**Product:** a mains-powered tabletop coin sorter that also counts.

**Who needs it and why**
- Shops, vending rounds and small bank branches empty tills and machines of mixed euro coins every day. Sorting by hand is slow and error-prone.
- The user pours coins in, presses start, reads the total and takes out sorted coins.

**Goals**
- Sort all eight euro coins, each into its own container. Diameters: 16.25, 18.75, 19.75, 21.25, 22.25, 23.25, 24.25 and 25.75 mm. Thickness: 1.67 to 2.38 mm.
- At most 1 coin in 1,000 misplaced.
- At least 180 coins a minute.
- Take 400 mixed coins in one pour (about 25 N).
- Each container holds at least 100 of its coins and comes out by hand.
- Show count and value, up to at least 9,999.99 euro. Keys need no more than 4 N.
- Jams are cleared without tools, with no mains part within reach.

**Limits**
- At most 380 mm wide, 340 mm deep and 290 mm high, containers included.
- At most 3.5 kg empty.
- Can be lifted and carried with 80 N of coins in the containers.

**Power and surroundings**
- 230 V, 50 Hz, at most 25 W.
- Takes the common detachable mains lead (IEC 60320 C13 connector). Has a fuse and a mains switch.
- Withstands a 50 N pull on the mains plug.
- Dry indoor counters, up to 40 °C. Coins are used, but dry.

**Business**
- 20,000 a year.
- A middle-priced product: cost matters, but a wrong total costs us the customer.
- Processes and suppliers are open.

## Design

## What a 1 mm step between coins demands

The closest coins differ by only 1.0 mm in diameter, so both gauging edges must sit in one part. At 180 coins a minute, coins must arrive singly, three a second. The 400 coins fill about 0.5 litre, at some 1.26 cm³ each when heaped.

| Sorting principle | At the brief's limits | Verdict |
|---|---|---|
| Shaken sieves | 400 coins side by side need 400 × 21.4² = 0.18 m²; the footprint is 0.13 m² | Too large for a single layer, and no single file to count |
| Sloping rail with eight openings | About 250 mm long, which fits, but needs a separate feeder | Two mechanisms |
| Pocketed disc over a fixed plate with windows | One disc separates, carries and presents the coins | Chosen |

## Tilting the track to do two jobs

The plate tilts 30°, low at the rear. The heap stays at the rear, and on the high front arc gravity draws coins inward against a fence. A 20° tilt gives tan 20° = 0.36, within the 0.2 to 0.4 friction I expect. At 45° the 250 mm plate rises 177 mm instead of 125 mm. Its front edge would then stand 250 mm high, leaving 40 mm for the hopper.

Eight bins fan out under the windows at 21° pitch. A straight row 380 mm wide would put the end bins about 75 mm sideways from their windows. Chutes at 45° would need 75 mm of height, and there is only about 40 mm.

## Gauging from one fence

The fence has a radius of 84 mm. Each window starts at 85.4 mm, leaving a 1.4 mm lip, and ends 0.5 mm beyond its coin's outer edge. With 1.0 mm steps, the next larger coin still has 0.5 mm of support. Each window ends in a 20° ramp that lifts out a coin that has only dipped.

The disc has 18 pockets, 26.6 mm wide for the 25.75 mm coin. At 12 rpm that is 216 pockets a minute, so one in six may be empty.

A rim thinner than the coins would let a pocketed coin push a loose one along. The rim therefore stands 2.5 mm above the track, over the thickest coin (2.38 mm). Only the lowest 1.4 mm drives, below the thinnest coin (1.67 mm). Above that, a 25° ramp sheds a second coin.

## Keeping the heap off the windows

The hopper feeds a bowl behind a dam, which clears the disc by 1 mm. Two gates in the dam carry brushes, 0.1 mm above the rim, to sweep back riding coins. The hopper lifts out, so a hand can reach the disc.

## Turning a loaded disc

If the whole 25 N heap dragged at the wall's foot with friction 0.4, it would take 25 × 0.4 × 0.11 = 1.1 N m. A bought 12 V worm gear motor gives 1.8 N m. The controller limits its current to the rated 1.2 A, which saves a slip clutch, and reverses after a jam.

The hub drives the disc through two pins, each loaded by 1.8 / 0.018 = 100 N. The disc floats 0.5 mm under its washer and rests on the plate's fence, so the hub doesn't set the rim's height.

## Shutting in the mains

Inlet, fuse, switch and power supply sit between the base and an inner wall, both of flame-retardant ABS. The motor lies outside at 12 V. The housing carries no mains part. The inlet panel's top edge stands in a groove of the inner wall, which shares the pull of the plug.

Eight infrared beams under the windows count falling coins. Each crosses the count board's slot, from a diode to a receiver, where its coin tips through. That no coin slips past its beam has to be tested. Seven digits show up to 99,999.99.

## Pieces at 20,000 a year

This volume pays for moulds. Walls are mostly 2.5 mm, with 1° draft.

| Pieces | Material | Process and what it asks |
|---|---|---|
| Housing, back cover, base, inner wall | ABS V0 | Injection moulded; thin ribs, cored bosses, slides for side openings |
| Hopper, chutes, coin wall, guide arc | ABS | Injection moulded; smooth coin paths, open along the pull |
| Sorting plate | ABS | Precision moulded; fence and windows in one mould half |
| Carrier disc | Acetal | Injection moulded from near the middle, to fill the rim evenly |
| Bins | Polystyrene | Multi-cavity mould; 160,000 a year |
| Hub | Free-cutting steel | Turned, drilled, tapped |
| Clips; hub washer | Stainless spring steel; zinc-plated steel | Blanked |
| Keypad; display window | PC | Keypad embossed and routed; window die-cut |
| Name film, stickers | PET | Die-cut |
| Three circuit boards | FR4 | Etched, routed, machine-placed |

Motor, power supply, inlet, switches, digits, infrared diodes and receivers, brushes, feet, pins, sleeves and screws are bought. Steel sleeves take the motor screws' preload, so the plastic plate doesn't creep under it.

## Building upward from the base

1. Fit feet, power supply and inlet to the base; wire the mains and 12 V leads to the supply, and tie the mains leads.
2. Lower and screw down the inner wall, then the chutes.
3. Fit motor, sensor boards and hub to the sorting plate, and screw the plate down.
4. Add the disc, washer, guide arc, clips and coin wall with its brushes.
5. Fit control board, display window and films to the housing. Connect the leads, lower the housing and drive its three lower screws.
6. Add back cover, hopper and bins.

## Where the design stands against the brief

The model that follows still lacks the changes named below, to the pockets' skew, the bins' hold and the dam; all must be in it before release.

| Target | Verdict |
|---|---|
| Eight coins, eight containers | Met by the gauging sizes |
| At most 1 in 1,000 misplaced | Missed on present estimate: about 4 in 1,000 go wrong or leave the track. The disc's pockets must press every coin onto the fence before the first window, where gravity hardly helps; how far their 10° skew must grow has to be tried with used coins, and may cost a pocket or two |
| 180 coins a minute | To be tested; 216 pockets a minute pass, but only 192 if more skew costs two pockets, and then just one in 16 may be empty. The disc must in that case turn at 13.5 rpm, which brings back the 216 and is within its motor's 30 rpm, and sorting be tried at that speed |
| 400 coins in one pour | To be tested; the bowl holds an estimated 0.74 litre, with the funnel above it |
| 100 coins a bin | To be tested for heap shape; levelled, about 270 / 1.9 = 142 two-euro coins |
| Bins out by hand | To be tested with the catch they need for carrying, as the chutes leave only 5 mm to lift them off it |
| Count, and total of 9,999.99 | Range met: seven digits show 99,999.99, and are enough for the count. A right total is missed for now: a misplaced coin is counted at its window's value, so this too hangs on the pockets' skew |
| Keys at most 4 N | To be tested; 2 N switch plus an estimated 1 to 1.5 N for the film |
| Jams cleared without tools, mains out of reach | To be tested for reach: the hopper lifts out, but the front windows lie under the panel. The mains parts are shut in, with a lead opening of only 5 × 4 mm |
| 380 × 340 × 290 mm | Met: 341 × 308 × 258 mm, with bins and rear screw head |
| At most 3.5 kg | To be weighed; estimate 2.6 kg |
| Carried with 80 N in the bins | Missed: the shelf's front edge may drop about 8 mm, and loose bins could then slide off onto someone's feet. They need a catch that holds on the sagging shelf and lets go when a bin is lifted; its shape, and how a lifted bin is guided out over it, have to be worked out |
| 230 V, 50 Hz, at most 25 W | Met: 19 W, of which the motor at its limit takes 1.2 × 12 = 14.4 W |
| C13 lead, fuse, switch | Met by the bought inlet |
| 50 N plug pull | To be tested |
| Dry indoor use, up to 40 °C | To be tested; the motor driver's copper may approach 100 °C |
| 20,000 a year | Met by the chosen processes |
| Middle price | Not costed; moulds, bought parts and assembly have to be priced |

Some weak spots stay open. Sorting relies on a dry, clean track; how often it needs cleaning has to be found with used coins. Two-euro coins can stall at a gate until the disc reverses, so the gates must be reshaped to let them through. A full load may open the dam's gap to about 1.4 mm, close to the thinnest coin; the dam needs stiffening ribs. Wear of the plastic gauging edges is untested; an endurance run must show whether they need metal inserts.

design.py (build123d, millimetres) builds the pieces and their assembly, and ends with product, the parts list, where each made piece names the folder of its shop programs. Its other words: bodies: what moves as one, the first standing still; joins: how the copies of a body hold; joints: a tree, each at 0 in the pose drawn; holds_by: the pair that keeps a setting, or hand, or load; loose: taken away before the rest moves; flexible: thin and springy; cables: drawn only; order: each copy with the way it comes from, and how far; show: about six seconds of the product at work; comes_out: pulls right out; in_place: wound, tied or threaded where it sits; carries: the load of its use; yearly: how many are made in a year; spec: the ratings, loads, sizes and flows of such a product. Part 1 of 2:

FILE: design.py
"""Desktop counter and sorter for the eight euro coins. The front faces -x; angles run from there toward -y."""
from functools import cache
from math import atan, cos, degrees, radians, sin, sqrt, tan

from build123d import *


WALL, DRAFT, GAP = 2.5, 1, 0.3  # all mouldings
BOSS_D, PILOT_D, CLEAR_D = 6.5, 2.3, 3.3  # for 2.9 tapping screws
BOARD_T, BOARD_HOLE_D, PLUG_H, M3_CLEAR_D = 1.6, 3.2, 5, 3.4

# Housing
BOTTOM, TOP = 8, 258
DRUM_R, CROWN_R = 133.5, 118  # lower drum at the bottom, upper drum at the top
EDGE_R, RIM_R = 2.5, 4
LEDGE_X, LEDGE_SLOPE = -66, 38  # where the ledge leaves the top, and how it falls
PANEL_X, PANEL_SLOPE = -73, 56
CUTAWAY_X, CUTAWAY_Z = -12.5, 121
SKIRT_SCREWS, SKIRT_SCREW_Z = (96, -96, 180), 15.5
SKIRT_SEAT_D, SKIRT_HOLE_D, SKIRT_PILOT_D, SKIRT_PILOT_DEEP = 8.6, 4.5, 3.3, 14  # for 4.2 tapping screws
COVER_X, COVER_LEAN, COVER_Z = 69, 8, (70, 255.6)
COVER_SCREW_Z, LUG, INSERT_D, INSERT_L, INSERT_DROP = (74, 247), 8.5, 4, 6, 2.1  # M3 inserts, as the cover is opened often
COVER_LAP, COVER_LAP_T, SILL_X = 5, 1.4, 122  # the cover's side edges lie on laps
GATE_RELIEF = (8, 0.7)  # a notch under the back cover's edge clears the vestige of its gate
INLET_WINDOW = (34, 58)  # the housing slides down past the mains inlet

# Hopper: it lifts out, so that a hand can clear the disc and the windows
SEAM_R, SEAM_FLAT, LIP_W, COLLAR_H = 106, 62.5, 5.5, 16
THROAT_AT, THROAT_R, THROAT_FLAT = (36, 0, 188), 32, 30
HOPPER_LEGS, HOPPER_LEG_R = (135, -135, 70, -70), 100.5  # the ears under the front two also hold a cable clip
SEAT_RIBS, SEAT_RIB_Y, SEAT_W = (92, 114, 153, 171), 80, 2.5  # ribs in the collar carry the lip between the legs, so that the hopper can't tip
LOOM_D, BAND, BAND_REACH, CLIP_POST_H = 4, (10, 1.2), 10, 6.5  # the cable clips

# Panel: x to the user's right, y up the slope from its top edge
FILM_T, FILM_R, KEYPAD_Y, NAME_Y = 0.254, 126, (-7, -56), -60  # stock overlay film, 10 mil
DISPLAY_Y, DISPLAY, LENS, LENS_T = -24.5, (86, 19), (94, 24), 0.75
DIGITS, DIGIT_PITCH, DIGIT = 7, 12.7, (12.5, 19, 8)
BIG_KEY, BIG_KEY_X, SMALL_KEY, KEY_PITCH, KEY_Y = (18, 14), 59.5, (13, 10.5), 24, -44
KEYS = [((x, DISPLAY_Y), BIG_KEY) for x in (BIG_KEY_X, -BIG_KEY_X)] + [((k * KEY_PITCH, KEY_Y), SMALL_KEY) for k in range(-2, 3)]
KEY_PROUD, KEY_FLANK = 0.5, 0.4  # embossed in the film
SWITCH_H, SWITCH_TRAVEL, PLUNGER_D, KEY_PLAY = 9.5, 0.25, 3.5, 0.05
CONTROL, CONTROL_Y = (156, 48), -33
CONTROL_Z = KEY_PROUD - FILM_T - KEY_PLAY - SWITCH_H  # the board's face
CONTROL_SCREWS = [(side * x, y) for side in (1, -1) for x, y in ((73.5, -22), (64, -50), (12, -52))]
POST, POST_HOLLOW, POST_SHIFT = (7.2, 10.2), (3.2, 6.4), 4.7  # for the control board
CONTROL_PLUGS = {"supply": (-68, -36), "motor": (-54, -36), "sensors": (60, -36)}
PLUG_PINS = {"supply": (1.25, -1.25), "motor": (-2.5, 0), "sensors": (0,)}  # where the leads end, from each plug's middle
STICKER_D, STICKER_T, STICKER_Z, STICKER_PITCH = 19, 0.2, 134, 20

# Bins and base
BINS, BIN_PITCH, BIN_R, BIN_TOP, BIN_WALL, BIN_GAP = 8, 21, (82, 172), 101, 1.6, 1
BIN_ANGLES = [BIN_PITCH * ((BINS - 1) / 2 - k) for k in range(BINS)]
DIVIDERS = [a - BIN_PITCH / 2 for a in BIN_ANGLES[:-1]]
DECK, BASE_R, SHELF_R, SHELF_SPAN, BASE_RIB_H = 22, DRUM_R - WALL - 1, 152, 82, 11
FEET, FOOT_SEAT = [(135, 0), (135, 55), (110, 135), (110, -135), (135, -55)], 2.2
SUPPLY, SUPPLY_SCREW_X, SUPPLY_PITCH, SUPPLY_STEP, SUPPLY_SIDE = (78, 51, 28), 27.5, 7.62, 14, -3.45
INLET_X, INLET_Z, INLET_PANEL, INLET_CUT = 120, 39.5, 2, (27.5, 47.5)  # cut-out for a snap-in IEC 60320 C14 inlet
CHEEK_Y, CHEEK_L, BUNDLE_AT, BUNDLE_D = 27.6, 16, (48, -11, 39.5), 4.8  # they brace the inlet's panel; the tied mains leads

# Inner wall, which with the base shuts in all that carries mains, and chutes
STAND_R, STAND_FLANGE_R, STAND_DROP = 70, 81, 26  # its top lies STAND_DROP under the track
STAND_SCREWS, STAND_POST_D, STAND_PILOT = [(76, 0), (76, 55), (120, 161), (120, -161), (76, -55)], 8.6, 8.5
TUNNEL_W, TUNNEL_TOP, TUNNEL_FLANGE = 65, 59, (122, 88)  # over the inlet; it also braces the base when the machine is lifted
TONGUE_H, GROOVE, GROOVE_LEAD = 2.5, (3, 56.4), 5  # the inlet's panel stands in a groove of the tunnel's roof, which takes the plug's pull
LEAD_GAP, LEAD_GAP_AT = (5, 4), -135  # lets the 12 V leads out
WINGS, WING_T = (88, -88), 3.6  # they close the room behind the end bins
CHUTE_Z, CHUTE_WALL, DIVIDER_T, CHUTE_END_X, CHUTE_END_LEAN, CHUTE_DROP = 106, 2, 4, -15.5, 8, 13.5
CHUTE_IN = [(86.1, CHUTE_Z), (86, 109), (74, 124), (73, 200)]  # faces that guide the coins
CHUTE_OUT = [(113.9, CHUTE_Z), (114.6, 176)]  # no outlet is narrower than the largest coin
EARS, EAR_R, EAR, EAR_MIDDLE, EAR_DROP = DIVIDERS[::3], 62, (18, 16, 3), -4.5, 22

# Sorting plate and carrier disc: z = 0 is the track
COINS = (16.25, 18.75, 19.75, 21.25, 22.25, 23.25, 24.25, 25.75)  # euro coins: 1, 2, 10, 5, 20 cent, 1 euro, 50 cent, 2 euro
TILT, PLATE_Z, PLATE_R, RIM_H, RIB_H = 30, 136, 125, 10, 6
GAUGE_R, GAUGE_LIP, GAUGE_PLAY = 84, 1.4, 0.5
FENCE_W, FENCE_H = 4, 0.8  # coins are gauged from this ring of the plate, and the disc rides on it
BARS = [82] + [degrees(atan(tan(radians(a)) * cos(radians(TILT)))) for a in DIVIDERS] + [-80]  # plumb over the dividers
BAR_LAND, BAR_RAMP, BAR_NOSE = 0.8, 20, 0.5  # each window ends in a ramp, which lifts a coin that has only dipped
WELLS, WELL_D, WELL_DEEP = [(x, y) for x in (-36, 45) for y in (-38, 38)], 12, 4
POCKETS, POCKET_W, POCKET_R, POCKET_SKEW = 18, 26.6, 97.6, 10  # they reach past the foot of the coin wall
DISC_R, DISC_LIFT, RIM_Z = 114.5, 0.2, 2.5  # the rim stands above the thickest coin, 2.38, so that no coin pushes another
DRIVE_Z, POCKET_RAMP = 1.4, 25  # a pocket pushes only under the thinnest coin, 1.67; a second coin slides off the ramp above
GUIDE_R, GUIDE_H, GUIDE_RIB_H, GUIDE_SPAN = (110.8, 123.5), 5, 9, 104.5
FLANGE_T, RIM_SCREW_R, GUIDE_SCREWS, COIN_WALL_SCREWS = 3, 120.5, (80, -80), (114, 156, -156, -114)
CLIPS, CLIP_R, CLIP, CLIP_NOSE = (30, -30), 128, (20, 10, 1), 14
COIN_WALL_LEAN, COIN_WALL_TOP, COIN_WALL_RISE = 22, 187, 8  # its top over the middle, and how it rises to the front
DAM_R, DAM_SKEW, DAM_GAP = 21, 30, 1  # the coin wall's front keeps the heap off the windows
BRUSH_L, BRUSH_BACK, BRUSH_TRIM, BRUSH_T, BRUSH_AT, BRUSH_GAP = 30, 4, 12, 2, 93.5, 0.1  # one in each of the dam's two gates
COUNT_R, COUNT_SLOT_R, COUNT_SLOT_X, COUNT_SPAN = (61, 121.5), (78, 111.5), -10, 98
COUNT_PLUGS = [(75, 95), (108, 95)]  # to the control board and the pocket sensor
COUNT_SCREWS = [(117.2, a) for a in BARS[1::3]] + [(73.5, a) for a in BARS[2::4]] + [(96, 88), (96, -88)]
BEAMS = [a - degrees((d - 7) / (GAUGE_R + d / 2)) for a, d in zip(BARS, COINS)]  # where each coin tips through
BEAM_R, BEAM_PART = (74.5, 115), (2.65, 5, 5)  # diodes inside the count board's slot, receivers outside it
RUN_EYE, COIN_EYE, EYE_D = -94, 120, 6  # the running sensor sees only empty pockets, between the last window and the dam
SENSOR_BOARD, SENSOR_SCREWS, SENSOR_PLUG, BOARD_DROP = (34, 24), [(12, 0), (-12, 0)], (0, -8), 9
HUB_D, HUB_H, HUB_BORE, HUB_BORE_DEEP, HUB_EDGE = 25, 12, 8.02, 11, 0.5  # it sits on the end of the shaft
SPIGOT_D, SPIGOT_H, SET_SCREW_Z, DISC_FLOAT, DOME_R = 12, 4, 5.5, 0.5, 20  # the disc is free to settle on the plate
PINS, PIN_D, PIN_L = [(0, 9), (0, -9)], 3, 10  # they drive the disc
WASHER_D, WASHER_T, M4_CLEAR_D = 36, 1.5, 4.4
SHAFT_D, SHAFT_FLAT, SHAFT_OUT, GEARBOX, CAN_D, CAN_L = 8, 3, 15, (58, 40, 33), 31.5, 52
GEARBOX_X, BUSH_D = -11, 13  # its middle, from the shaft, and the bush that centres it
GEARBOX_HOLES = [(GEARBOX_X + x, y) for x in (-24, 24) for y in (-15, 15)]
MOTOR_SCREWS = [(-x, y) for x, y in GEARBOX_HOLES]  # the motor lies toward the rear
SLEEVE_D, SLEEVE_BORE, SLEEVE_PLAY = 6, 4.3, 0.1  # steel sleeves, as long as the plate is thick, take the motor screws' preload
M4_WASHER = (9, 4.3, 0.8)  # ISO 7089: it seats on the sleeve and reaches over the plate

UP = (Align.CENTER, Align.CENTER, Align.MIN)
DOWN = (Align.CENTER, Align.CENTER, Align.MAX)
FLIP = Rot(180, 0, 0)
PLATE = Location((0, 0, PLATE_Z), (0, TILT, 0))
PANEL = Plane((PANEL_X, 0, TOP), x_dir=(0, -1, 0), z_dir=(-sin(radians(PANEL_SLOPE)), 0, cos(radians(PANEL_SLOPE)))).location
THROAT = Location(THROAT_AT, (0, TILT, 0))
INLET = Plane((INLET_X, 0, INLET_Z), x_dir=(tan(radians(DRAFT)), 0, 1), z_dir=(1, 0, -tan(radians(DRAFT)))).location
HUB_Z = SHAFT_OUT - WALL - HUB_BORE_DEEP
WASHER_Z = HUB_Z + HUB_H + SPIGOT_H
DISC_TOP = WASHER_Z - DISC_FLOAT
LIP_Z = RIM_Z + GAP
BRUSH_Z = RIM_Z + BRUSH_GAP + BRUSH_TRIM
COLLAR_Z = TOP - COLLAR_H


def slope(angle):
    return tan(radians(angle))


def polar(r, angle, z=0):
    return Vector(-r * cos(radians(angle)), -r * sin(radians(angle)), z)


def radial(r, angle, z):
    """A place on the drum, with its z pointing outward and its y up."""
    return Plane(polar(r, angle, z), x_dir=polar(1, angle + 90), z_dir=polar(1, angle)).location


def drum_r(z):
    return DRUM_R - (z - BOTTOM) * slope(DRAFT)


def crown_r(z):
    return CROWN_R + (TOP - z) * slope(DRAFT)


def under_track(point, drop):
    return Vector(point.X, point.Y, PLATE_Z - point.X * slope(TILT) - drop)


SKIRT_SEATS = [Plane(polar(drum_r(SKIRT_SCREW_Z) - 0.7, a, SKIRT_SCREW_Z), z_dir=polar(1, 90 * round(a / 90))).location for a in SKIRT_SCREWS]
COVER_SEATS = [radial(r(z) - 0.5, 180, z) for r, z in zip((drum_r, crown_r), COVER_SCREW_Z)]
EAR_SEATS = [under_track(polar(EAR_R, a), EAR_DROP) for a in EARS]
WELL_SEATS = [Location((x, y, -WELL_DEEP), (0, -TILT, 0)) for x, y in WELLS]  # level, in the tilted plate
STAND_SEATS = [Pos(p) for p in EAR_SEATS] + [PLATE * seat * Pos(0, 0, -WALL) for seat in WELL_SEATS]
COUNT_SEAT = Pos(0, 0, -BOARD_DROP - BOARD_T)
SENSOR_SEAT = Rot(0, 0, COIN_EYE) * Pos(-POCKET_R, 0, -BOARD_DROP)
BRUSH_SEATS = [Rot(0, 0, side * DAM_SKEW) * Pos(-DAM_R - BRUSH_BACK, -side * BRUSH_AT, BRUSH_Z) for side in (1, -1)]


def turned(points, start=0, end=360):
    """A profile of (r, z) points, revolved between two angles."""
    with BuildPart() as body:
        with BuildSketch(Plane((0, 0, 0), x_dir=polar(1, start), z_dir=polar(1, start - 90))):
            Polygon(*points, align=None)
        revolve(revolution_arc=end - start)
    return body.part


def sector(r0, r1, start, end):
    with BuildSketch() as face:
        with BuildLine():
            for r in (r0, r1):
                CenterArc((0, 0), r, 180 + start, end - start)
            for a in (start, end):
                Line(polar(r0, a), polar(r1, a))
        make_face()
    return face.sketch


def dee(r, flat, corner):
    """A circle with a flat toward the front."""
    half = sqrt(r * r - flat * flat)
    with BuildSketch() as face:
        with BuildLine():
            ThreePointArc((-flat, -half), (r, 0), (-flat, half))
            Line((-flat, half), (-flat, -half))
        make_face()
        fillet(face.vertices(), corner)
    return face.sketch


def post(height, d=BOSS_D, mode=Mode.ADD):
    """A drafted boss whose tip, of diameter d, lies at the present places and looks along their z."""
    Cone(d / 2 + height * slope(DRAFT), d / 2, height, align=DOWN, mode=mode)


def bore(d, depth):
    Cylinder(d / 2, depth, align=DOWN, mode=Mode.SUBTRACT)


def pilot(depth):
    """The drafted hole for a tapping screw."""
    Cone(PILOT_D / 2 - depth * slope(0.5), PILOT_D / 2, depth, align=DOWN, mode=Mode.SUBTRACT)


def tapered(plan, z, height, angle=DRAFT):
    """A plan at level z that narrows as it rises or hangs by height."""
    with BuildPart() as body:
        extrude(plan, abs(height), taper=angle)
    return Pos(0, 0, z) * Rot(180 * (height < 0), 0, 0) * body.part


def oblong(length, width, corner=0):
    with BuildSketch() as face:
        RectangleRounded(length, width, corner) if corner else Rectangle(length, width)
    return face.sketch


def rib(start, end, height, root=1.6, angle=0.6):
    run = Vector(end) - start
    return Plane(start + run / 2, x_dir=run, z_dir=(0, 0, 1)) * tapered(oblong(run.length, root), 0, height, angle)


@cache
def drum(inset=0):
    """The outside of the housing; with an inset, the room in it."""
    far = DRUM_R + 10
    with BuildPart() as crown:
        with BuildSketch(Plane.XZ) as profile:
            Polygon((0, DECK), (crown_r(DECK) - inset, DECK), (CROWN_R - inset, TOP - inset), (0, TOP - inset), align=None)
            fillet(profile.vertices().group_by(Axis.Y)[-1].sort_by(Axis.X)[-1], RIM_R - inset)
        revolve()
        split(bisect_by=Plane.YZ.offset((PANEL_X + LEDGE_X) / 2 - 0.5))
    with BuildPart() as body:
        with BuildSketch(Plane.XZ) as side:
            Polygon((-far, -far), (far, -far), (far, TOP - (far - LEDGE_X) * slope(LEDGE_SLOPE)), (LEDGE_X, TOP), (PANEL_X, TOP),
                    (-far, TOP - (far + PANEL_X) * slope(PANEL_SLOPE)), align=None)
            fillet(side.vertices().group_by(Axis.Y)[-1], RIM_R)
            offset(amount=-inset)
        extrude(amount=far, both=True)
        add(turned([(0, BOTTOM), (DRUM_R - inset, BOTTOM), (drum_r(TOP + 1) - inset, TOP + 1), (0, TOP + 1)], 180, 540), mode=Mode.INTERSECT)
        if not inset:
            fillet([e for e in body.edges() if e.bounding_box().min.Z > DECK and e.geom_type != GeomType.LINE], EDGE_R)
        add(crown.part)
    return body.part


def cover_room(gap=0):
    """What the back cover takes of the drum."""
    low, high = COVER_Z[0] + gap, COVER_Z[1] - gap
    with BuildPart() as room:
        with BuildSketch(Plane.XZ):
            Polygon((COVER_X + gap + (high - low) * slope(COVER_LEAN), low), (2 * DRUM_R, low), (2 * DRUM_R, high), (COVER_X + gap, high), align=None)
        extrude(amount=2 * DRUM_R, both=True)
    return room.part


def cover_laps():
    """A slice along the back cover's side seams."""
    low, high = COVER_Z
    foot = COVER_X + (high - low) * slope(COVER_LEAN)
    with BuildPart() as room:
        with BuildSketch(Plane.XZ):
            Polygon((foot - WALL, low), (foot + COVER_LAP, low), (COVER_X + COVER_LAP, high), (COVER_X - WALL, high), align=None)
        extrude(amount=2 * DRUM_R, both=True)
    return room.part


def cutaway():
    with BuildPart() as room:
        with BuildSketch(Plane.XZ):
            Polygon((-2 * DRUM_R, 0), (CUTAWAY_X + CUTAWAY_Z * slope(DRAFT), 0), (CUTAWAY_X, CUTAWAY_Z), (-2 * DRUM_R, CUTAWAY_Z), align=None)
        extrude(amount=2 * DRUM_R, both=True)
    return room.part


def film(top, bottom, corner, grow=0):
    """A strip of the panel, whose ends follow the panel's edge."""
    lean = cos(radians(PANEL_SLOPE))
    with BuildSketch() as face:
        with Locations((0, -PANEL_X / lean)):
            Ellipse(FILM_R + grow, (FILM_R + 0.5) / lean + grow)
        with Locations((0, (top + bottom) / 2)):
            Rectangle(2 * DRUM_R, top - bottom + 2 * grow, mode=Mode.INTERSECT)
        ends = [v for v in face.vertices() if abs(v.X) > 1]
        fillet([v for v in ends if v.Y > top - 1], corner + grow)
    return face.sketch


def barrel(size, grow=0):
    """The outline of a key."""
    x, y, arch = size[0] / 2 + grow, size[1] / 2 + grow, 1.3
    r = (x * x + arch * arch) / (2 * arch)
    with BuildSketch() as face:
        Rectangle(2 * x, 3 * y)
        for side in (1, -1):
            with Locations((0, side * (r - y))):
                Circle(r, mode=Mode.INTERSECT)
        fillet(face.vertices(), 1.5 + grow)
    return face.sketch


def lens_seat():
    """A rebate for the display window, whose upper side is plumb."""
    seat = PANEL * Pos(0, DISPLAY_Y, -FILM_T - LENS_T) * oblong(LENS[0] + 2 * GAP, LENS[1] + 2 * GAP)
    with BuildPart() as rebate:
        extrude(seat, 2 * LENS_T)
        extrude(seat, 4 * LENS_T, dir=(0, 0, 1))
    return rebate.part


def plumb_prism(size, floor):
    """Hangs plumb from a place on the panel, down to a floor that is square to the panel."""
    with BuildPart() as prism:
        add(Rot(-PANEL_SLOPE, 0, 0) * Pos(0, POST_SHIFT) * tapered(oblong(*size), 14, -24))
        split(bisect_by=Plane.ZX.offset(floor))
    return prism.part


def board_post():
    with BuildPart() as seat:
        add(plumb_prism(POST, -BOSS_D / 2))
        split(bisect_by=Plane.XY.offset(CONTROL_Z))
        split(bisect_by=Plane.XY.offset(0.1 - WALL), keep=Keep.BOTTOM)
    return seat.part


def post_hollows():
    """They core out the posts, under the keypad."""
    return [PANEL * Pos(*at) * plumb_prism(POST_HOLLOW, 3) for at in CONTROL_SCREWS]


def inlet_window():
    return INLET * tapered(oblong(*INLET_WINDOW, 3), 20, -17, 2 * DRAFT)


def gate_relief():
    with BuildPart() as notch:
        with Locations((drum_r(COVER_Z[0]) - WALL + 0.1, 0, COVER_Z[0])):
            Box(DRUM_R, *GATE_RELIEF, align=(Align.MIN, Align.CENTER, Align.MAX))
    return notch.part

def make_housing(drilled=True):
    with BuildPart() as housing:
        add(drum())
        add(drum(WALL), mode=Mode.SUBTRACT)
        add([cutaway(), cover_room()], mode=Mode.SUBTRACT)
        add((drum(WALL) & cover_laps()) - drum(WALL + COVER_LAP_T))
        # collar for the hopper, the ribs under its lip, and the four ears that it stands on
        add(tapered(dee(SEAM_R + WALL, SEAM_FLAT + WALL, 6 + WALL), TOP - 1, 1 - COLLAR_H))
        add(tapered(dee(SEAM_R, SEAM_FLAT, 6), TOP, -COLLAR_H), mode=Mode.SUBTRACT)
        for side in (1, -1):
            add([rib(polar(SEAM_R - SEAT_W, side * a, COLLAR_Z), polar(SEAM_R + 1, side * a, COLLAR_Z), COLLAR_H - WALL) for a in SEAT_RIBS])
            add(rib((SEAT_W - SEAM_FLAT, side * SEAT_RIB_Y, COLLAR_Z), (-SEAM_FLAT - 1, side * SEAT_RIB_Y, COLLAR_Z), COLLAR_H - WALL))
        with BuildSketch(Plane.XY.offset(COLLAR_Z)):
            with Locations([Rot(0, 0, a) * Pos(-HOPPER_LEG_R - 1.25, 0) for a in HOPPER_LEGS]):
                RectangleRounded(10.5, 11, 1)
        extrude(amount=WALL)
        with Locations([place * Pos(BAND_REACH, 0) for place in CABLE_CLIPS]):
            post(CLIP_POST_H)
            pilot(CLIP_POST_H + 0.8)
        # panel: recesses for the films, display window, key holes, bosses for the control board
        with BuildSketch(Plane(PANEL)):
            add([film(*KEYPAD_Y, 6, GAP), film(NAME_Y, -DRUM_R, 1, GAP)])
        extrude(amount=-FILM_T, mode=Mode.SUBTRACT)
        with BuildSketch(Plane(PANEL)):
            with Locations((0, DISPLAY_Y)):
                Rectangle(DIGITS * DIGIT_PITCH + 2 * GAP, DIGIT[1] + 2 * GAP)
            add([Pos(*at) * barrel(size, GAP) for at, size in KEYS])
        extrude(amount=-WALL, mode=Mode.SUBTRACT)
        add(lens_seat(), mode=Mode.SUBTRACT)
        with Locations([PANEL * Pos(*at) for at in CONTROL_SCREWS]):
            add(board_post())
            if drilled:
                bore(PILOT_D, -CONTROL_Z)
        add(post_hollows(), mode=Mode.SUBTRACT)
        # window for the mains inlet, and the sill and bosses for the back cover
        add(inlet_window(), mode=Mode.SUBTRACT)
        with BuildPart():
            with Locations((SILL_X, 0, COVER_Z[0])):
                Box(DRUM_R, DRUM_R, 2, align=(Align.MIN, Align.CENTER, Align.MAX))
                Box(DRUM_R, LUG, LUG, align=(Align.MIN, Align.CENTER, Align.MIN))
            add(drum(WALL), mode=Mode.INTERSECT)
        add(gate_relief(), mode=Mode.SUBTRACT)
        with Locations(COVER_SEATS[1] * Pos(0, 0, 0.45 - WALL)):
            post(8, LUG)
        with Locations(COVER_SEATS):
            bore(INSERT_D, 13)
        with Locations(SKIRT_SEATS):
            Cylinder(SKIRT_SEAT_D / 2, 3, align=UP, mode=Mode.SUBTRACT)
            bore(SKIRT_HOLE_D, 5)
    return housing.part


def make_back_cover():
    with BuildPart() as cover:
        add(drum())
        add(drum(WALL), mode=Mode.SUBTRACT)
        add(cover_room(GAP), mode=Mode.INTERSECT)
        with Locations(COVER_SEATS):
            Cylinder(3.2, 2, align=UP, mode=Mode.SUBTRACT)
            bore(M3_CLEAR_D, 5)
    return cover.part

def funnel(grow=0):
    with BuildPart() as body:
        with BuildSketch(Plane.XY.offset(TOP)):
            add(dee(SEAM_R - LIP_W + 1.3 * grow, SEAM_FLAT - LIP_W + 1.3 * grow, 6 + grow))
        with BuildSketch(Plane(THROAT).offset(-0.8 * grow)):
            add(dee(THROAT_R + grow, THROAT_FLAT + grow, 6 + grow))
        loft(ruled=True)
    return body.part


def make_hopper():
    with BuildPart() as hopper:
        with BuildSketch(Plane.XY.offset(TOP)):
            add(dee(SEAM_R - GAP, SEAM_FLAT - GAP, 6))
        extrude(amount=-WALL)
        add(funnel(WALL))
        add([rib(polar(SEAM_R - 20, a, TOP - 1), polar(SEAM_R - 1, a, TOP - 1), WALL + 1 - COLLAR_H, 1.4) for a in HOPPER_LEGS])
        add(funnel(), mode=Mode.SUBTRACT)
        extrude(THROAT * dee(THROAT_R, THROAT_FLAT, 6), 2 * WALL, dir=(0, 0, -1), mode=Mode.SUBTRACT)
        fillet(hopper.faces().sort_by(Axis.Z)[-1].inner_wires()[0].edges(), RIM_R)
    return hopper.part


def base_plan(inset=0):
    with BuildSketch() as plan:
        Circle(BASE_R)
        add(sector(STAND_R, SHELF_R, -SHELF_SPAN, SHELF_SPAN))
        offset(amount=-inset, kind=Kind.INTERSECTION)
    return plan.sketch


def reach(angle):
    return SHELF_R if abs(angle) < SHELF_SPAN else BASE_R


INLET_PANEL_H = TUNNEL_TOP - WALL - GAP - DECK


def inlet_panel():
    with BuildPart() as panel:
        with Locations((INLET_X, 0, DECK)):
            Box(20, 2 * CHEEK_Y, INLET_PANEL_H + TONGUE_H, align=UP)
        with Locations(INLET):
            Box(100, 100, INLET_PANEL, align=DOWN, mode=Mode.INTERSECT)
    return panel.part


def make_base():
    under = DECK - WALL
    with BuildPart() as base:
        for inset, mode in ((0, Mode.ADD), (WALL, Mode.SUBTRACT)):
            add(tapered(base_plan(inset), BOTTOM, DECK - BOTTOM - inset), mode=mode)
        # guides and stop for the bins
        guides = [BIN_PITCH * (k - BINS / 2) for k in range(BINS + 1)]
        add([rib(polar(BIN_R[0], a, DECK), polar(reach(a) - 2, a, DECK), 5, 2.4) for a in guides])
        add(turned([(BIN_R[0] - 0.6, DECK), (BIN_R[0] + 1.2, DECK), (BIN_R[0] + 1.1, DECK + 6), (BIN_R[0] - 0.5, DECK + 6)], guides[0] - 2, guides[-1] + 2))
        # ribs and bosses underneath
        add(turned([(59.2, under), (59.3, under - BASE_RIB_H), (60.7, under - BASE_RIB_H), (60.8, under)]))
        add([rib(polar(60, a, under), polar(reach(a) - 1, a, under), -BASE_RIB_H) for a in (12, 38, 72, 115, 161, -161, -115, -72, -38, -12)])
        with Locations([Pos(polar(r, a, BOTTOM)) * FLIP for r, a in FEET]):
            post(under - BOTTOM, 15)
            Cone(5.7, 5.9, under - BOTTOM, align=DOWN, mode=Mode.SUBTRACT)
            post(under - BOTTOM)
            pilot(under - BOTTOM)
        with Locations([Pos(polar(r, a, DECK - 10)) * FLIP for r, a in STAND_SCREWS]):
            post(9)
            pilot(10)
        for a, seat in zip(SKIRT_SCREWS, SKIRT_SEATS):  # a pad for the housing's skirt, and a rib for its screw
            add(turned([(BASE_R - 1, BOTTOM), *[(drum_r(z) - WALL - 0.1, z) for z in (BOTTOM, DECK)], (BASE_R - 1, DECK)], a - 2.5, a + 2.5))
            ends = [(seat * Pos(0, 0, -depth)).position + (0, 0, under - SKIRT_SCREW_Z) for depth in (4, SKIRT_PILOT_DEEP + 2)]
            add(rib(*ends, SKIRT_SCREW_Z - 4 - under, 8.4))
        with Locations(SKIRT_SEATS):
            bore(SKIRT_PILOT_D, SKIRT_PILOT_DEEP)
        # panel for the mains inlet, between two cheeks
        add(inlet_panel())
        add([rib((INLET_X - CHEEK_L, y, DECK), (INLET_X + 2, y, DECK), INLET_PANEL_H, 2.4) for y in (CHEEK_Y, -CHEEK_Y)])
        with Locations(INLET):
            Box(*INLET_CUT, 3 * INLET_PANEL, mode=Mode.SUBTRACT)
        # holes for the power supply, and on both sides of it vents that are too narrow for burning drops
        with BuildSketch(Plane.XY.offset(DECK)):
            with Locations((SUPPLY_SCREW_X, 0), (-SUPPLY_SCREW_X, 0)):
                Circle(M3_CLEAR_D / 2)
            with GridLocations(4, 74, 15, 2):
                Rectangle(1, 16)
        extrude(amount=-WALL, mode=Mode.SUBTRACT)
    return base.part


def make_bin():
    half, height = BIN_PITCH / 2, BIN_TOP - DECK
    with BuildPart() as tub:
        for inset, mode in ((0, Mode.ADD), (BIN_WALL, Mode.SUBTRACT)):
            with BuildSketch(mode=Mode.PRIVATE) as rim:
                add(sector(BIN_R[0] - 10, BIN_R[1] + BIN_GAP / 2, -half, half))
                split(bisect_by=Plane.YZ.offset(BIN_GAP / 2 - BIN_R[0]), keep=Keep.BOTTOM)
                offset(amount=-BIN_GAP / 2 - inset)
                fillet(rim.vertices(), 6 - inset)
            with BuildPart(mode=mode) as body:
                add(tapered(rim.sketch, height, inset - height))
                fillet(body.edges().group_by(Axis.Z)[0], 3 - inset)
    return tub.part


def motor_room(grow=0):
    """The trough in the inner wall's top, in which the motor lies."""
    with BuildPart() as room:
        add(Pos(30, 0) * tapered(oblong(132 + 2 * grow, GEARBOX[1] + 8 + 2 * grow), DECK + 152, -140))
        split(bisect_by=Plane(PLATE).offset(-WALL - GEARBOX[2] - 2 - grow))
    return room.part


def stand_body(inset=0):
    """A drum under the plate, and a tunnel from it to the rear."""
    with BuildPart() as body:
        with Locations((0, 0, DECK)):
            Cone(STAND_R - inset, STAND_R - inset - 160 * slope(DRAFT), 160, align=UP)
        split(bisect_by=Plane(PLATE).offset(-STAND_DROP - inset), keep=Keep.BOTTOM)
        add(motor_room(inset), mode=Mode.SUBTRACT)
        add(Pos(DRUM_R / 2, 0) * tapered(oblong(DRUM_R, TUNNEL_W - 2 * inset), DECK, TUNNEL_TOP - DECK - inset))
    return body.part


def lead_gap():
    return Rot(0, 0, LEAD_GAP_AT) * Pos(-STAND_R - 3, 0) * tapered(oblong(20, LEAD_GAP[0]), DECK, LEAD_GAP[1], 3 * DRAFT)


def panel_groove(grow=0):
    """Takes the top edge of the inlet's panel; grown by the wall, the ridge that keeps the roof closed over it."""
    roof = TUNNEL_TOP - WALL
    middle = INLET_X - INLET_PANEL / 2 + (roof - INLET_Z) * slope(DRAFT)
    return Pos(middle, 0) * tapered(oblong(*(size + 2 * grow for size in GROOVE)), roof, TONGUE_H + grow, GROOVE_LEAD)


def stand_hollows():
    """They core out the posts from below."""
    with BuildPart() as hollow:
        Cone(2.7, 2.3, 23, align=DOWN)
    return [seat * Pos(0, 0, -STAND_PILOT) * hollow.part for seat in STAND_SEATS]


def make_inner_wall():
    with BuildPart() as stand:
        add([stand_body(), panel_groove(WALL)])
        with Locations((0, 0, DECK)):
            Cylinder(STAND_FLANGE_R, WALL, align=UP)
            Box(*TUNNEL_FLANGE, WALL, align=(Align.MIN, Align.CENTER, Align.MIN))
            Cone(BASE_R - 0.5, BASE_R - 0.5 - 160 * slope(DRAFT), 160, align=UP, mode=Mode.INTERSECT)
        add([rib(polar(STAND_R - 6, a, DECK), polar(BASE_R - 0.5, a, DECK), BIN_TOP - DECK, WING_T) for a in WINGS])
        with Locations(STAND_SEATS):
            post(STAND_DROP + 2, STAND_POST_D)
            pilot(STAND_PILOT)
        add([stand_body(WALL), panel_groove(), lead_gap(), *stand_hollows()], mode=Mode.SUBTRACT)
        with Locations([polar(r, a, DECK + WALL) for r, a in STAND_SCREWS]):
            bore(CLEAR_D, WALL)
    return stand.part


def trough(grow=0):
    """The room in the chutes, before it is divided; grown by the wall, their outside."""
    inner, outer = ([(r + side * grow, z - 0.4 * grow * (0 < k < len(face) - 1)) for k, (r, z) in enumerate(face)] for side, face in ((-1, CHUTE_IN), (1, CHUTE_OUT)))
    with BuildPart() as body:
        add(turned(outer + [(outer[-1][0], inner[-1][1])] + inner[::-1], -100, 100))
        split(bisect_by=Plane((CHUTE_END_X + grow, 0, CHUTE_Z), z_dir=(-1, 0, slope(CHUTE_END_LEAN))))
    return body.part


def above_chutes():
    """Room for the count board and the panel."""
    r, z = CHUTE_OUT[-1]
    with BuildPart() as room:
        with Locations(PLATE * Pos(0, 0, -CHUTE_DROP)):
            Box(600, 600, 200, align=UP)
        add(turned([(r - 1, z), (300, z), (300, z + 50), (r - 29, z + 50)]))
    return room.part


def over_ears():
    return [Pos(p) * Rot(0, 0, a) * Pos(EAR_MIDDLE, 0) * tapered(oblong(EAR[0] + 1.3, EAR[1] + 1.3), 41.5, -40) for p, a in zip(EAR_SEATS, EARS)]


def make_chutes():
    with BuildPart() as channels:
        add(trough())
        add([rib(polar(60, a, CHUTE_Z), polar(120, a, CHUTE_Z), 85, DIVIDER_T, DRAFT) for a in DIVIDERS], mode=Mode.SUBTRACT)
    with BuildPart() as chutes:
        add(trough(CHUTE_WALL))
        add(over_ears(), mode=Mode.SUBTRACT)
        with Locations([Pos(p) * Rot(0, 0, a) for p, a in zip(EAR_SEATS, EARS)]):
            with Locations((EAR_MIDDLE, 0)):
                Box(*EAR, align=UP)
            Cylinder(CLEAR_D / 2, EAR[2], align=UP, mode=Mode.SUBTRACT)
        add([channels.part, above_chutes()], mode=Mode.SUBTRACT)
    return chutes.part


def well(grow=0):
    """A cup in the sorting plate whose floor is level, for an upright screw."""
    with BuildPart() as cup:
        Cone(WELL_D / 2 + grow - 0.2, WELL_D / 2 + grow, 14, align=DOWN)
        split(bisect_by=Plane(Location((0, 0, -WELL_DEEP), (0, -TILT, 0))).offset(-grow))
    return cup.part


def window_bar(angle, d):
    run = BAR_LAND + (WALL - BAR_NOSE) / slope(BAR_RAMP)
    with BuildPart() as bar:
        with BuildSketch(Plane(radial(GAUGE_R - 1, angle, 0))):
            Polygon((0, 0), (0, -WALL), (run, -WALL), (run, BAR_NOSE - WALL), (BAR_LAND, 0), align=None)
        extrude(amount=d + 3)
    return bar.part


def make_sorting_plate():
    bush = BUSH_D / 2 + 0.075
    with BuildPart() as plate:
        add(turned([(bush, 0), (PLATE_R - 0.15, 0), (PLATE_R, -RIM_H), (PLATE_R - 2, -RIM_H), (PLATE_R - 2.15, -WALL), (bush, -WALL)]))
        add(turned([(GAUGE_R - FENCE_W, 0), (GAUGE_R, 0), (GAUGE_R, FENCE_H), (GAUGE_R - FENCE_W, FENCE_H)]))
        corners = [(x, y, -WALL) for x, y in WELLS]
        add([rib(corners[i], corners[k], -RIB_H) for i, k in ((0, 1), (0, 2), (1, 3))])
        add([rib(corners[2 + (a < 0)], polar(PLATE_R - 1, a, -WALL), -RIB_H) for a in (95, 147, 166, -166, -147, -95)])
        with Locations(corners):
            Cone(WELL_D / 2 + WALL - 0.25, WELL_D / 2 + WALL - 0.4, RIM_H, align=DOWN, mode=Mode.SUBTRACT)
        with Locations(WELLS):
            add(well(WALL))
            add(well(), mode=Mode.SUBTRACT)
            with Locations((WALL / 2 * sin(radians(TILT)), 0)):
                Box(4.2, CLEAR_D, 30, mode=Mode.SUBTRACT)
        with Locations([Pos(polar(RIM_SCREW_R, a, 1 - BOARD_DROP)) * FLIP for a in GUIDE_SCREWS + COIN_WALL_SCREWS]):
            post(BOARD_DROP - 2)
            pilot(BOARD_DROP - 1)
        add([rib(polar(PLATE_R - 1, a, -RIM_H), polar(CLIP_R, a, -RIM_H), RIM_H, 4) for a in CLIPS])
        with Locations([polar(CLIP_R, a, GUIDE_H) for a in CLIPS]):
            post(GUIDE_H + RIM_H, 7)
            pilot(GUIDE_H + RIM_H)
        seats = [SENSOR_SEAT * Pos(*at) for at in SENSOR_SCREWS] + [Pos(polar(r, a, -BOARD_DROP)) for r, a in COUNT_SCREWS]
        with Locations([seat * FLIP for seat in seats]):
            post(BOARD_DROP - 2)
            pilot(7.2)
        with BuildSketch():
            add([sector(GAUGE_R + GAUGE_LIP, GAUGE_R + d + GAUGE_PLAY, end, start) for d, start, end in zip(COINS, BARS, BARS[1:])])
            for places, d in ((MOTOR_SCREWS, SLEEVE_D + SLEEVE_PLAY), ([polar(POCKET_R, a) for a in (RUN_EYE, COIN_EYE)], EYE_D)):
                with Locations(places):
                    Circle(d / 2)
        extrude(amount=-WALL, mode=Mode.SUBTRACT)
        add([window_bar(a, d) for a, d in zip(BARS[1:], COINS)])
    return plate.part


DOME = [(GAUGE_R - 2.7, RIM_Z), (DOME_R, DISC_TOP)]


def make_carrier_disc():
    root, bore_r, step = GAUGE_R - GAP, SPIGOT_D / 2 + 0.05, GAUGE_R + 0.5
    with BuildSketch() as pocket:  # skewed, so that its trailing side pushes the coin inward, against the plate's fence
        with Locations(Pos(POCKET_R, 0) * Rot(0, 0, -POCKET_SKEW) * Pos(-POCKET_W / 2, 0)):
            SlotCenterToCenter(POCKET_W, POCKET_W)
        Circle(root, mode=Mode.SUBTRACT)
        fillet([v for v in pocket.vertices() if Vector(v).length < root + 0.1 and abs(v.Y) > 1], 7.5)
    with BuildPart() as cutter:
        extrude(pocket.sketch, RIM_Z + 0.2)
        extrude(Pos(0, 0, DRIVE_Z) * pocket.sketch, (RIM_Z + 0.2 - DRIVE_Z) / sin(radians(POCKET_RAMP)), dir=Vector(0, 1, slope(POCKET_RAMP)).normalized())
    with BuildPart() as disc:
        add(turned([(bore_r, DISC_TOP - WALL), (DOME_R, DISC_TOP - WALL), (GAUGE_R - 6, FENCE_H), (step, FENCE_H), (step, DISC_LIFT),
                    (DISC_R, DISC_LIFT), (DISC_R, RIM_Z), *DOME, (bore_r, DISC_TOP)]))
        with PolarLocations(0, POCKETS):
            add(cutter.part, mode=Mode.SUBTRACT)
        with Locations(PINS):
            Hole((PIN_D + GAP) / 2)
    return disc.part


SHOULDER_R = RIM_SCREW_R - 3.1
RAIL = [(GUIDE_R[0], LIP_Z), (DISC_R + 0.6, LIP_Z), (DISC_R + 0.6, 0), (GUIDE_R[1], 0), (GUIDE_R[1] - 0.1, FLANGE_T),
        (SHOULDER_R, FLANGE_T), (SHOULDER_R, GUIDE_H)]  # lies over the disc's edge

def make_guide_arc():
    r = GUIDE_R[0]
    with BuildPart() as arc:
        add(turned(RAIL + [(r + WALL, GUIDE_H), (r + WALL - 0.2, GUIDE_RIB_H), (r + 0.2, GUIDE_RIB_H)], -GUIDE_SPAN, GUIDE_SPAN))
        with Locations([polar(RIM_SCREW_R, a, FLANGE_T) for a in GUIDE_SCREWS]):
            bore(CLEAR_D, FLANGE_T)
    return arc.part


def bowl(grow=0):
    """The room for the heap, between the leaning wall and the dam."""
    foot, height, nose = GUIDE_R[0] + grow, 100, DAM_R + grow
    with BuildSketch() as plan:
        tip, far = -nose / cos(radians(DAM_SKEW)), 2 * PLATE_R
        Polygon((tip, 0), (tip + far * slope(DAM_SKEW), -far), (far, -far), (far, far), (tip + far * slope(DAM_SKEW), far), align=None)
        fillet(plan.vertices().sort_by(Axis.X)[0], nose)
    with BuildPart() as room:
        add(turned([(0, LIP_Z), (foot, LIP_Z), (foot - height * slope(COIN_WALL_LEAN), LIP_Z + height), (0, LIP_Z + height)], 0, 360))
        add(tapered(plan.sketch, 0, 2 * height), mode=Mode.INTERSECT)
        split(bisect_by=Plane(PLATE.inverse() * Location((0, 0, COIN_WALL_TOP), (0, COIN_WALL_RISE, 0))), keep=Keep.BOTTOM)
    return room.part


def over_disc():
    """The disc, and the gap between it and the dam."""
    return turned([(0, 0), (DOME[0][0], 0), *[(r, z + DAM_GAP) for r, z in DOME], (0, DISC_TOP + DAM_GAP)])


def brush_room():
    """A gate in the dam, and over it the slot for a brush's back."""
    with BuildPart() as room:
        add(tapered(oblong(3 * BRUSH_BACK, BRUSH_L + 1), -BRUSH_Z, BRUSH_Z))
        add(tapered(oblong(BRUSH_BACK + 0.2, BRUSH_L + 0.3), 0, BRUSH_BACK, 0.5))
    return room.part


def brush_holder():
    return Pos(2, 0) * tapered(oblong(BRUSH_BACK + 9, BRUSH_L + 6), LIP_Z - BRUSH_Z, BRUSH_Z - LIP_Z + BRUSH_BACK + 2)


def make_coin_wall():
    start = GUIDE_SPAN + 0.5
    with BuildPart() as wall:
        add(bowl(WALL))
        add(turned(RAIL + [(GUIDE_R[0], GUIDE_H)], start, 360 - start))
        add([seat * brush_holder() for seat in BRUSH_SEATS])
        add([bowl(), over_disc(), *[seat * brush_room() for seat in BRUSH_SEATS]], mode=Mode.SUBTRACT)
        with Locations([polar(RIM_SCREW_R, a, FLANGE_T) for a in COIN_WALL_SCREWS]):
            bore(CLEAR_D, FLANGE_T)
    return wall.part


def make_hub():
    with BuildPart() as hub:
        Cylinder(HUB_D / 2, HUB_H, align=UP)
        Cylinder(SPIGOT_D / 2, HUB_H + SPIGOT_H, align=UP)
        chamfer([hub.faces().sort_by(Axis.Z)[k].edge() for k in (0, -1)], HUB_EDGE)
        Cylinder(HUB_BORE / 2, HUB_BORE_DEEP, align=UP, mode=Mode.SUBTRACT)
        Hole(2)  # M4
        with Locations(PINS):
            Hole(PIN_D / 2)
        with Locations(radial(HUB_D / 2, 180, SET_SCREW_Z)):
            bore(4, HUB_D / 2)  # M4
    return hub.part


def make_hub_washer():
    return make_sleeve(WASHER_D, M4_CLEAR_D, WASHER_T, UP)


def make_clip():
    with BuildPart() as clip:
        with BuildSketch():
            with Locations((CLIP_NOSE - CLIP[0] / 2, 0)):
                RectangleRounded(*CLIP[:2], 2)
            Circle(CLEAR_D / 2, mode=Mode.SUBTRACT)
        extrude(amount=CLIP[2])
    return clip.part


def keypad_relief(lift):
    """All that lies under the film, with the keys; lifted by its thickness, all that lies under its face."""
    with BuildPart() as relief:
        with Locations((0, sum(KEYPAD_Y) / 2, lift)):
            Box(2 * DRUM_R, DRUM_R, 10, align=DOWN)
        for at, size in KEYS:
            add(Pos(*at) * tapered(barrel(size, lift / 2), lift, KEY_PROUD, degrees(atan(KEY_FLANK / KEY_PROUD))))
    return relief.part


def keypad_blank():
    with BuildSketch() as blank:
        add(film(*KEYPAD_Y, 6))
        with Locations((0, DISPLAY_Y)):
            RectangleRounded(*DISPLAY, 1, mode=Mode.SUBTRACT)
    return blank.sketch

def make_keypad():
    with BuildPart() as keypad:
        extrude(keypad_blank(), 2 * KEY_PROUD)
        add(keypad_relief(FILM_T), mode=Mode.INTERSECT)
        add(keypad_relief(0), mode=Mode.SUBTRACT)
    return keypad.part


def make_name_film():
    with BuildPart() as sheet:
        extrude(film(NAME_Y, -DRUM_R, 1), FILM_T)
    return sheet.part


def make_display_window():
    with BuildPart() as lens:
        extrude(oblong(*LENS, 1), LENS_T)
    return lens.part


def make_sticker():
    r = drum_r(STICKER_Z)
    with BuildPart() as sticker:
        with BuildSketch(Plane.XZ):
            with Locations((0, -r)):
                Circle(r + STICKER_T)
                Circle(r, mode=Mode.SUBTRACT)
        extrude(amount=STICKER_D, both=True)
        Cylinder(STICKER_D / 2, 4, mode=Mode.INTERSECT)
    return sticker.part


def bare_board(outline, screws):
    with BuildPart() as board:
        extrude(outline, BOARD_T)
        with Locations(screws):
            Hole(BOARD_HOLE_D / 2)
    return board.part


def make_control_board():
    return bare_board(Pos(0, CONTROL_Y) * oblong(*CONTROL, 2), CONTROL_SCREWS)


def make_count_board():
    with BuildSketch() as slot:
        add(sector(*COUNT_SLOT_R, -90, 90))
        split(bisect_by=Plane.YZ.offset(COUNT_SLOT_X), keep=Keep.BOTTOM)
        fillet(slot.vertices(), 1)
    with BuildSketch() as outline:
        add(sector(*COUNT_R, -COUNT_SPAN, COUNT_SPAN))
        fillet(outline.vertices(), 2)
        add(slot.sketch, mode=Mode.SUBTRACT)
    return bare_board(outline.sketch, [polar(r, a) for r, a in COUNT_SCREWS])


def make_pocket_sensor():
    return bare_board(oblong(*SENSOR_BOARD, 2), SENSOR_SCREWS)


# Bought parts

def make_screw(d, length, head_d, head_h):
    with BuildPart() as screw:
        Cylinder(head_d / 2, head_h, align=UP)
        fillet(screw.edges().group_by(Axis.Z)[-1], head_h / 2)
        Cylinder(d / 2, length, align=DOWN)
        with Locations(Pos(0, 0, head_h), Location((0, 0, head_h), (0, 0, 90))):
            Box(d, d / 4, head_h, mode=Mode.SUBTRACT)
    return screw.part


def make_set_screw():
    with BuildPart() as screw:
        Cylinder(2, 8, align=DOWN)
        with BuildSketch():
            RegularPolygon(1, 6, major_radius=False)
        extrude(amount=-2, mode=Mode.SUBTRACT)
    return screw.part


def make_sleeve(outer, inner, length, align):
    with BuildPart() as sleeve:
        Cylinder(outer / 2, length, align=align)
        Hole(inner / 2)
    return sleeve.part


def make_cable_clip():
    r = LOOM_D / 2 + BAND[1]
    with BuildPart() as clip:
        with BuildSketch(Plane.XZ):
            Rectangle(BAND_REACH + BAND[0] / 2, 2 * BAND[1], align=Align.MIN)
            with Locations((0, r)):
                Circle(r)
                Circle(LOOM_D / 2, mode=Mode.SUBTRACT)
        extrude(amount=BAND[0] / 2, both=True)
        with Locations((BAND_REACH, 0)):
            Hole(2.2)
    return clip.part


def make_cable_tie():
    r = BUNDLE_D / 2
    with BuildPart() as tie:
        add(make_sleeve(BUNDLE_D + 2, BUNDLE_D, 2.5, (Align.CENTER,) * 3))
        with Locations((r + 2.3, 0)):
            Box(3.6, 5, 4.7)
    return tie.part


def make_brush():
    with BuildPart() as brush:
        Box(BRUSH_BACK, BRUSH_L, BRUSH_BACK, align=UP)
        Box(BRUSH_T, BRUSH_L, BRUSH_TRIM, align=DOWN)
    return brush.part


def make_drive_pin():
    with BuildPart() as pin:
        add(make_sleeve(PIN_D, PIN_D - 1.2, PIN_L, DOWN))
        Box(PIN_D, 0.4, PIN_L, align=(Align.MIN, Align.CENTER, Align.MAX), mode=Mode.SUBTRACT)
    return pin.part


def make_foot():
    with BuildPart() as foot:
        add(turned([(1.65, 0), (7.5, 0), (6.25, -BOTTOM), (3.4, -BOTTOM), (3.4, -FOOT_SEAT), (1.65, -FOOT_SEAT)]))
    return foot.part


CAN_END = GEARBOX_X - GEARBOX[0] / 2 - CAN_L
MOTOR_TAGS = [(CAN_END - 4, y, -GEARBOX[2] / 2) for y in (-10.4, 10.4)]


def make_gearbox():
    with BuildPart() as gearbox:
        extrude(Pos(GEARBOX_X, 0) * oblong(*GEARBOX[:2], 3), -GEARBOX[2])
        with BuildSketch(Plane((GEARBOX_X, 0, -2))):  # the joint under its cover plate
            RectangleRounded(*GEARBOX[:2], 3)
            offset(amount=-0.4, mode=Mode.SUBTRACT)
        extrude(amount=-0.4, mode=Mode.SUBTRACT)
        Cylinder(BUSH_D / 2, 1, align=UP)
        Hole(SHAFT_D / 2 + 0.05)
        with Locations(GEARBOX_HOLES):
            bore(4, 6)
    return gearbox.part


def make_motor():
    with BuildPart() as motor:
        with Locations(Location((CAN_END, 0, -GEARBOX[2] / 2), (0, 90, 0))):
            Cylinder(CAN_D / 2, CAN_L, align=UP)
            fillet(motor.faces().sort_by(Axis.X)[0].edges(), 1.5)
            Cylinder(6.3, 2.4, align=DOWN)
    return motor.part


def make_motor_tags():
    with BuildPart() as tags:
        with Locations(MOTOR_TAGS):
            Box(8, 0.5, 2.8)
            Cylinder(0.6, 3, rotation=(90, 0, 0), mode=Mode.SUBTRACT)
    return tags.part


def make_motor_shaft():
    with BuildPart() as shaft:
        with Locations((0, 0, SHAFT_OUT)):
            Cylinder(SHAFT_D / 2, SHAFT_OUT + GEARBOX[2], align=DOWN)
            chamfer(shaft.edges().filter_by(GeomType.CIRCLE), 0.4)
            with Locations((SHAFT_FLAT + SHAFT_D / 2, 0)):
                Box(SHAFT_D, SHAFT_D, 12, align=DOWN, mode=Mode.SUBTRACT)
    return shaft.part


TERMINALS = [Vector(32, SUPPLY_SIDE + (k - 2) * SUPPLY_PITCH, 17.5) for k in range(5)]  # live, neutral, earth, minus, plus
TERMINAL_HINGE = Vector(SUPPLY[0] / 2 - SUPPLY_STEP + 0.3, SUPPLY_SIDE, SUPPLY[2] - 0.5)


def make_power_supply():
    with BuildPart() as supply:
        Box(*SUPPLY, align=UP)
        with Locations((SUPPLY[0] / 2, 0, 1.5)):
            Box(2 * SUPPLY_STEP, *SUPPLY[1:], align=UP, mode=Mode.SUBTRACT)
        with Locations((31, SUPPLY_SIDE)):
            Box(12, 5 * SUPPLY_PITCH, 15, align=UP)
            with GridLocations(0, SUPPLY_PITCH, 1, 6):
                Box(12, 1.5, 23, align=UP)
        with Locations(TERMINALS):
            Cylinder(2.7, 2.5, align=DOWN)
        with Locations(Location((SUPPLY[0] / 2 - SUPPLY_STEP, SUPPLY[1] / 2 - 5, SUPPLY[2] / 2), (0, 90, 0))):
            Cylinder(2.5, 4, align=UP)  # trims the output voltage
        with Locations((-7, 0, SUPPLY[2])):
            with GridLocations(8, 8, 6, 4):
                bore(5, 1)
        with Locations(Pos(SUPPLY_SCREW_X, 0) * FLIP, Pos(-SUPPLY_SCREW_X, 0) * FLIP):
            bore(3, 2)  # the maker allows screws to enter 2 at most
    return supply.part


def make_terminal_cover():
    length = SUPPLY_STEP - 0.3
    with BuildPart() as cover:
        with BuildSketch(Plane.XZ.shift_origin((TERMINAL_HINGE.X, 0, TERMINAL_HINGE.Z)).offset(-SUPPLY_SIDE)):
            Polygon((0, 0), (0, -1.2), (length - 1.2, -1.2), (length - 1.2, -7), (length, -7), (length, 0), align=None)
        extrude(amount=2.5 * SUPPLY_PITCH + 0.75, both=True)
    return cover.part


ROCKER = Pos(0, 14, 2)
INLET_TABS = [(-4, 17.5, -32), (4, 17.5, -32), (0, -11.5, -32)]  # switched live, switched neutral, earth
INLET_LINKS = [((7 * side, -15.5, -32), (4 * side, 10.5, -32)) for side in (-1, 1)]  # fused live and neutral, each to the switch


def make_mains_inlet():
    with BuildPart() as inlet:
        for size, depth in (((31, 51.5), 3), ((INLET_CUT[0] - 0.4, INLET_CUT[1] - 0.4), -24)):
            with BuildSketch():
                RectangleRounded(*size, 2)
            extrude(amount=depth)
        with BuildSketch(Plane((0, -13.5, 3))):  # IEC 60320 C14
            Polygon((-12.3, -8.3), (12.3, -8.3), (12.3, 3.3), (7.3, 8.3), (-7.3, 8.3), (-12.3, 3.3), align=None)
            with Locations((-7, -2), (7, -2), (0, 2)):
                Rectangle(2, 4, mode=Mode.SUBTRACT)
        extrude(amount=-16.5, mode=Mode.SUBTRACT)
        with BuildSketch(Plane((0, 0.3, 3))):  # drawer for a 5 x 20 fuse
            Rectangle(24, 8)
            Rectangle(23, 7, mode=Mode.SUBTRACT)
        extrude(amount=-1.5, mode=Mode.SUBTRACT)
        with Locations(ROCKER):
            Box(19.2, 13, 16, mode=Mode.SUBTRACT)
        with Locations(*INLET_TABS, *INLET_LINKS[0], *INLET_LINKS[1]):
            Box(0.8, 4.8, 8, align=UP)
        with BuildSketch(Plane.XZ):  # snaps behind the panel
            Polygon((13, -INLET_PANEL - 0.1), (14.5, -INLET_PANEL - 0.1), (13, -9), align=None)
            mirror(about=Plane.YZ)
        extrude(amount=4, both=True)
    return inlet.part


def make_rocker():
    with BuildPart() as rocker:
        with BuildSketch(Plane.XZ):
            Polygon((-8.8, 3.2), (-8.2, -3), (8.2, -3), (8.8, 3.2), (0, 1.8), align=None)
        extrude(amount=6.3, both=True)
    return rocker.part


def make_key_switch():
    with BuildPart() as switch:
        Box(6, 6, 3.5, align=UP)
        with GridLocations(0, 4.5, 1, 2):
            Box(9, 0.7, 0.3, align=UP)
        with Locations((0, 0, 3.5)):
            bore(PLUNGER_D + 0.2, 1.3)
    return switch.part


def make_key_plunger():
    with BuildPart() as plunger:
        with Locations((0, 0, SWITCH_H)):
            Cylinder(PLUNGER_D / 2, SWITCH_H - 2.2 - SWITCH_TRAVEL, align=DOWN)
    return plunger.part


def make_digit():
    with BuildPart() as digit:
        Box(*DIGIT, align=UP)
        with BuildSketch(Plane.XY.offset(DIGIT[2])):
            with GridLocations(0, 6.5, 1, 3):
                Rectangle(5, 1.2)
            with GridLocations(6.8, 6.5, 2, 2):
                Rectangle(1.2, 5.2)
        extrude(amount=-0.2, mode=Mode.SUBTRACT)
    return digit.part


def make_beam_part():
    """An infrared diode or receiver, which looks along x."""
    with BuildPart() as part:
        Box(*BEAM_PART, align=UP)
        with Locations(Location((BEAM_PART[0] / 2, 0, BEAM_PART[2] / 2), (0, 90, 0))):
            Cylinder(1.2, 0.8, align=UP)
    return part.part


DIGIT_PLACES = [((k - (DIGITS - 1) / 2) * DIGIT_PITCH, DISPLAY_Y) for k in range(DIGITS)]
CABLE_CLIPS = [Rot(0, 0, a) * Pos(-HOPPER_LEG_R - BAND_REACH, 0, COLLAR_Z - CLIP_POST_H) * FLIP for a in HOPPER_LEGS[2:]]
MOTOR_AT = PLATE * Pos(0, 0, -WALL) * Rot(0, 0, 180)
CONTROL_AT = PANEL * Pos(0, 0, CONTROL_Z - BOARD_T)
STICKERS = [radial(drum_r(STICKER_Z), a * STICKER_PITCH / BIN_PITCH, STICKER_Z) * Rot(-DRAFT, 0, 0) for a in BIN_ANGLES]

if __name__ == "__main__":
    tub, foot, clip, sticker, brush, pin = make_bin(), make_foot(), make_clip(), make_sticker(), make_brush(), make_drive_pin()
    digit, switch, plunger, beam_part = make_digit(), make_key_switch(), make_key_plunger(), make_beam_part()
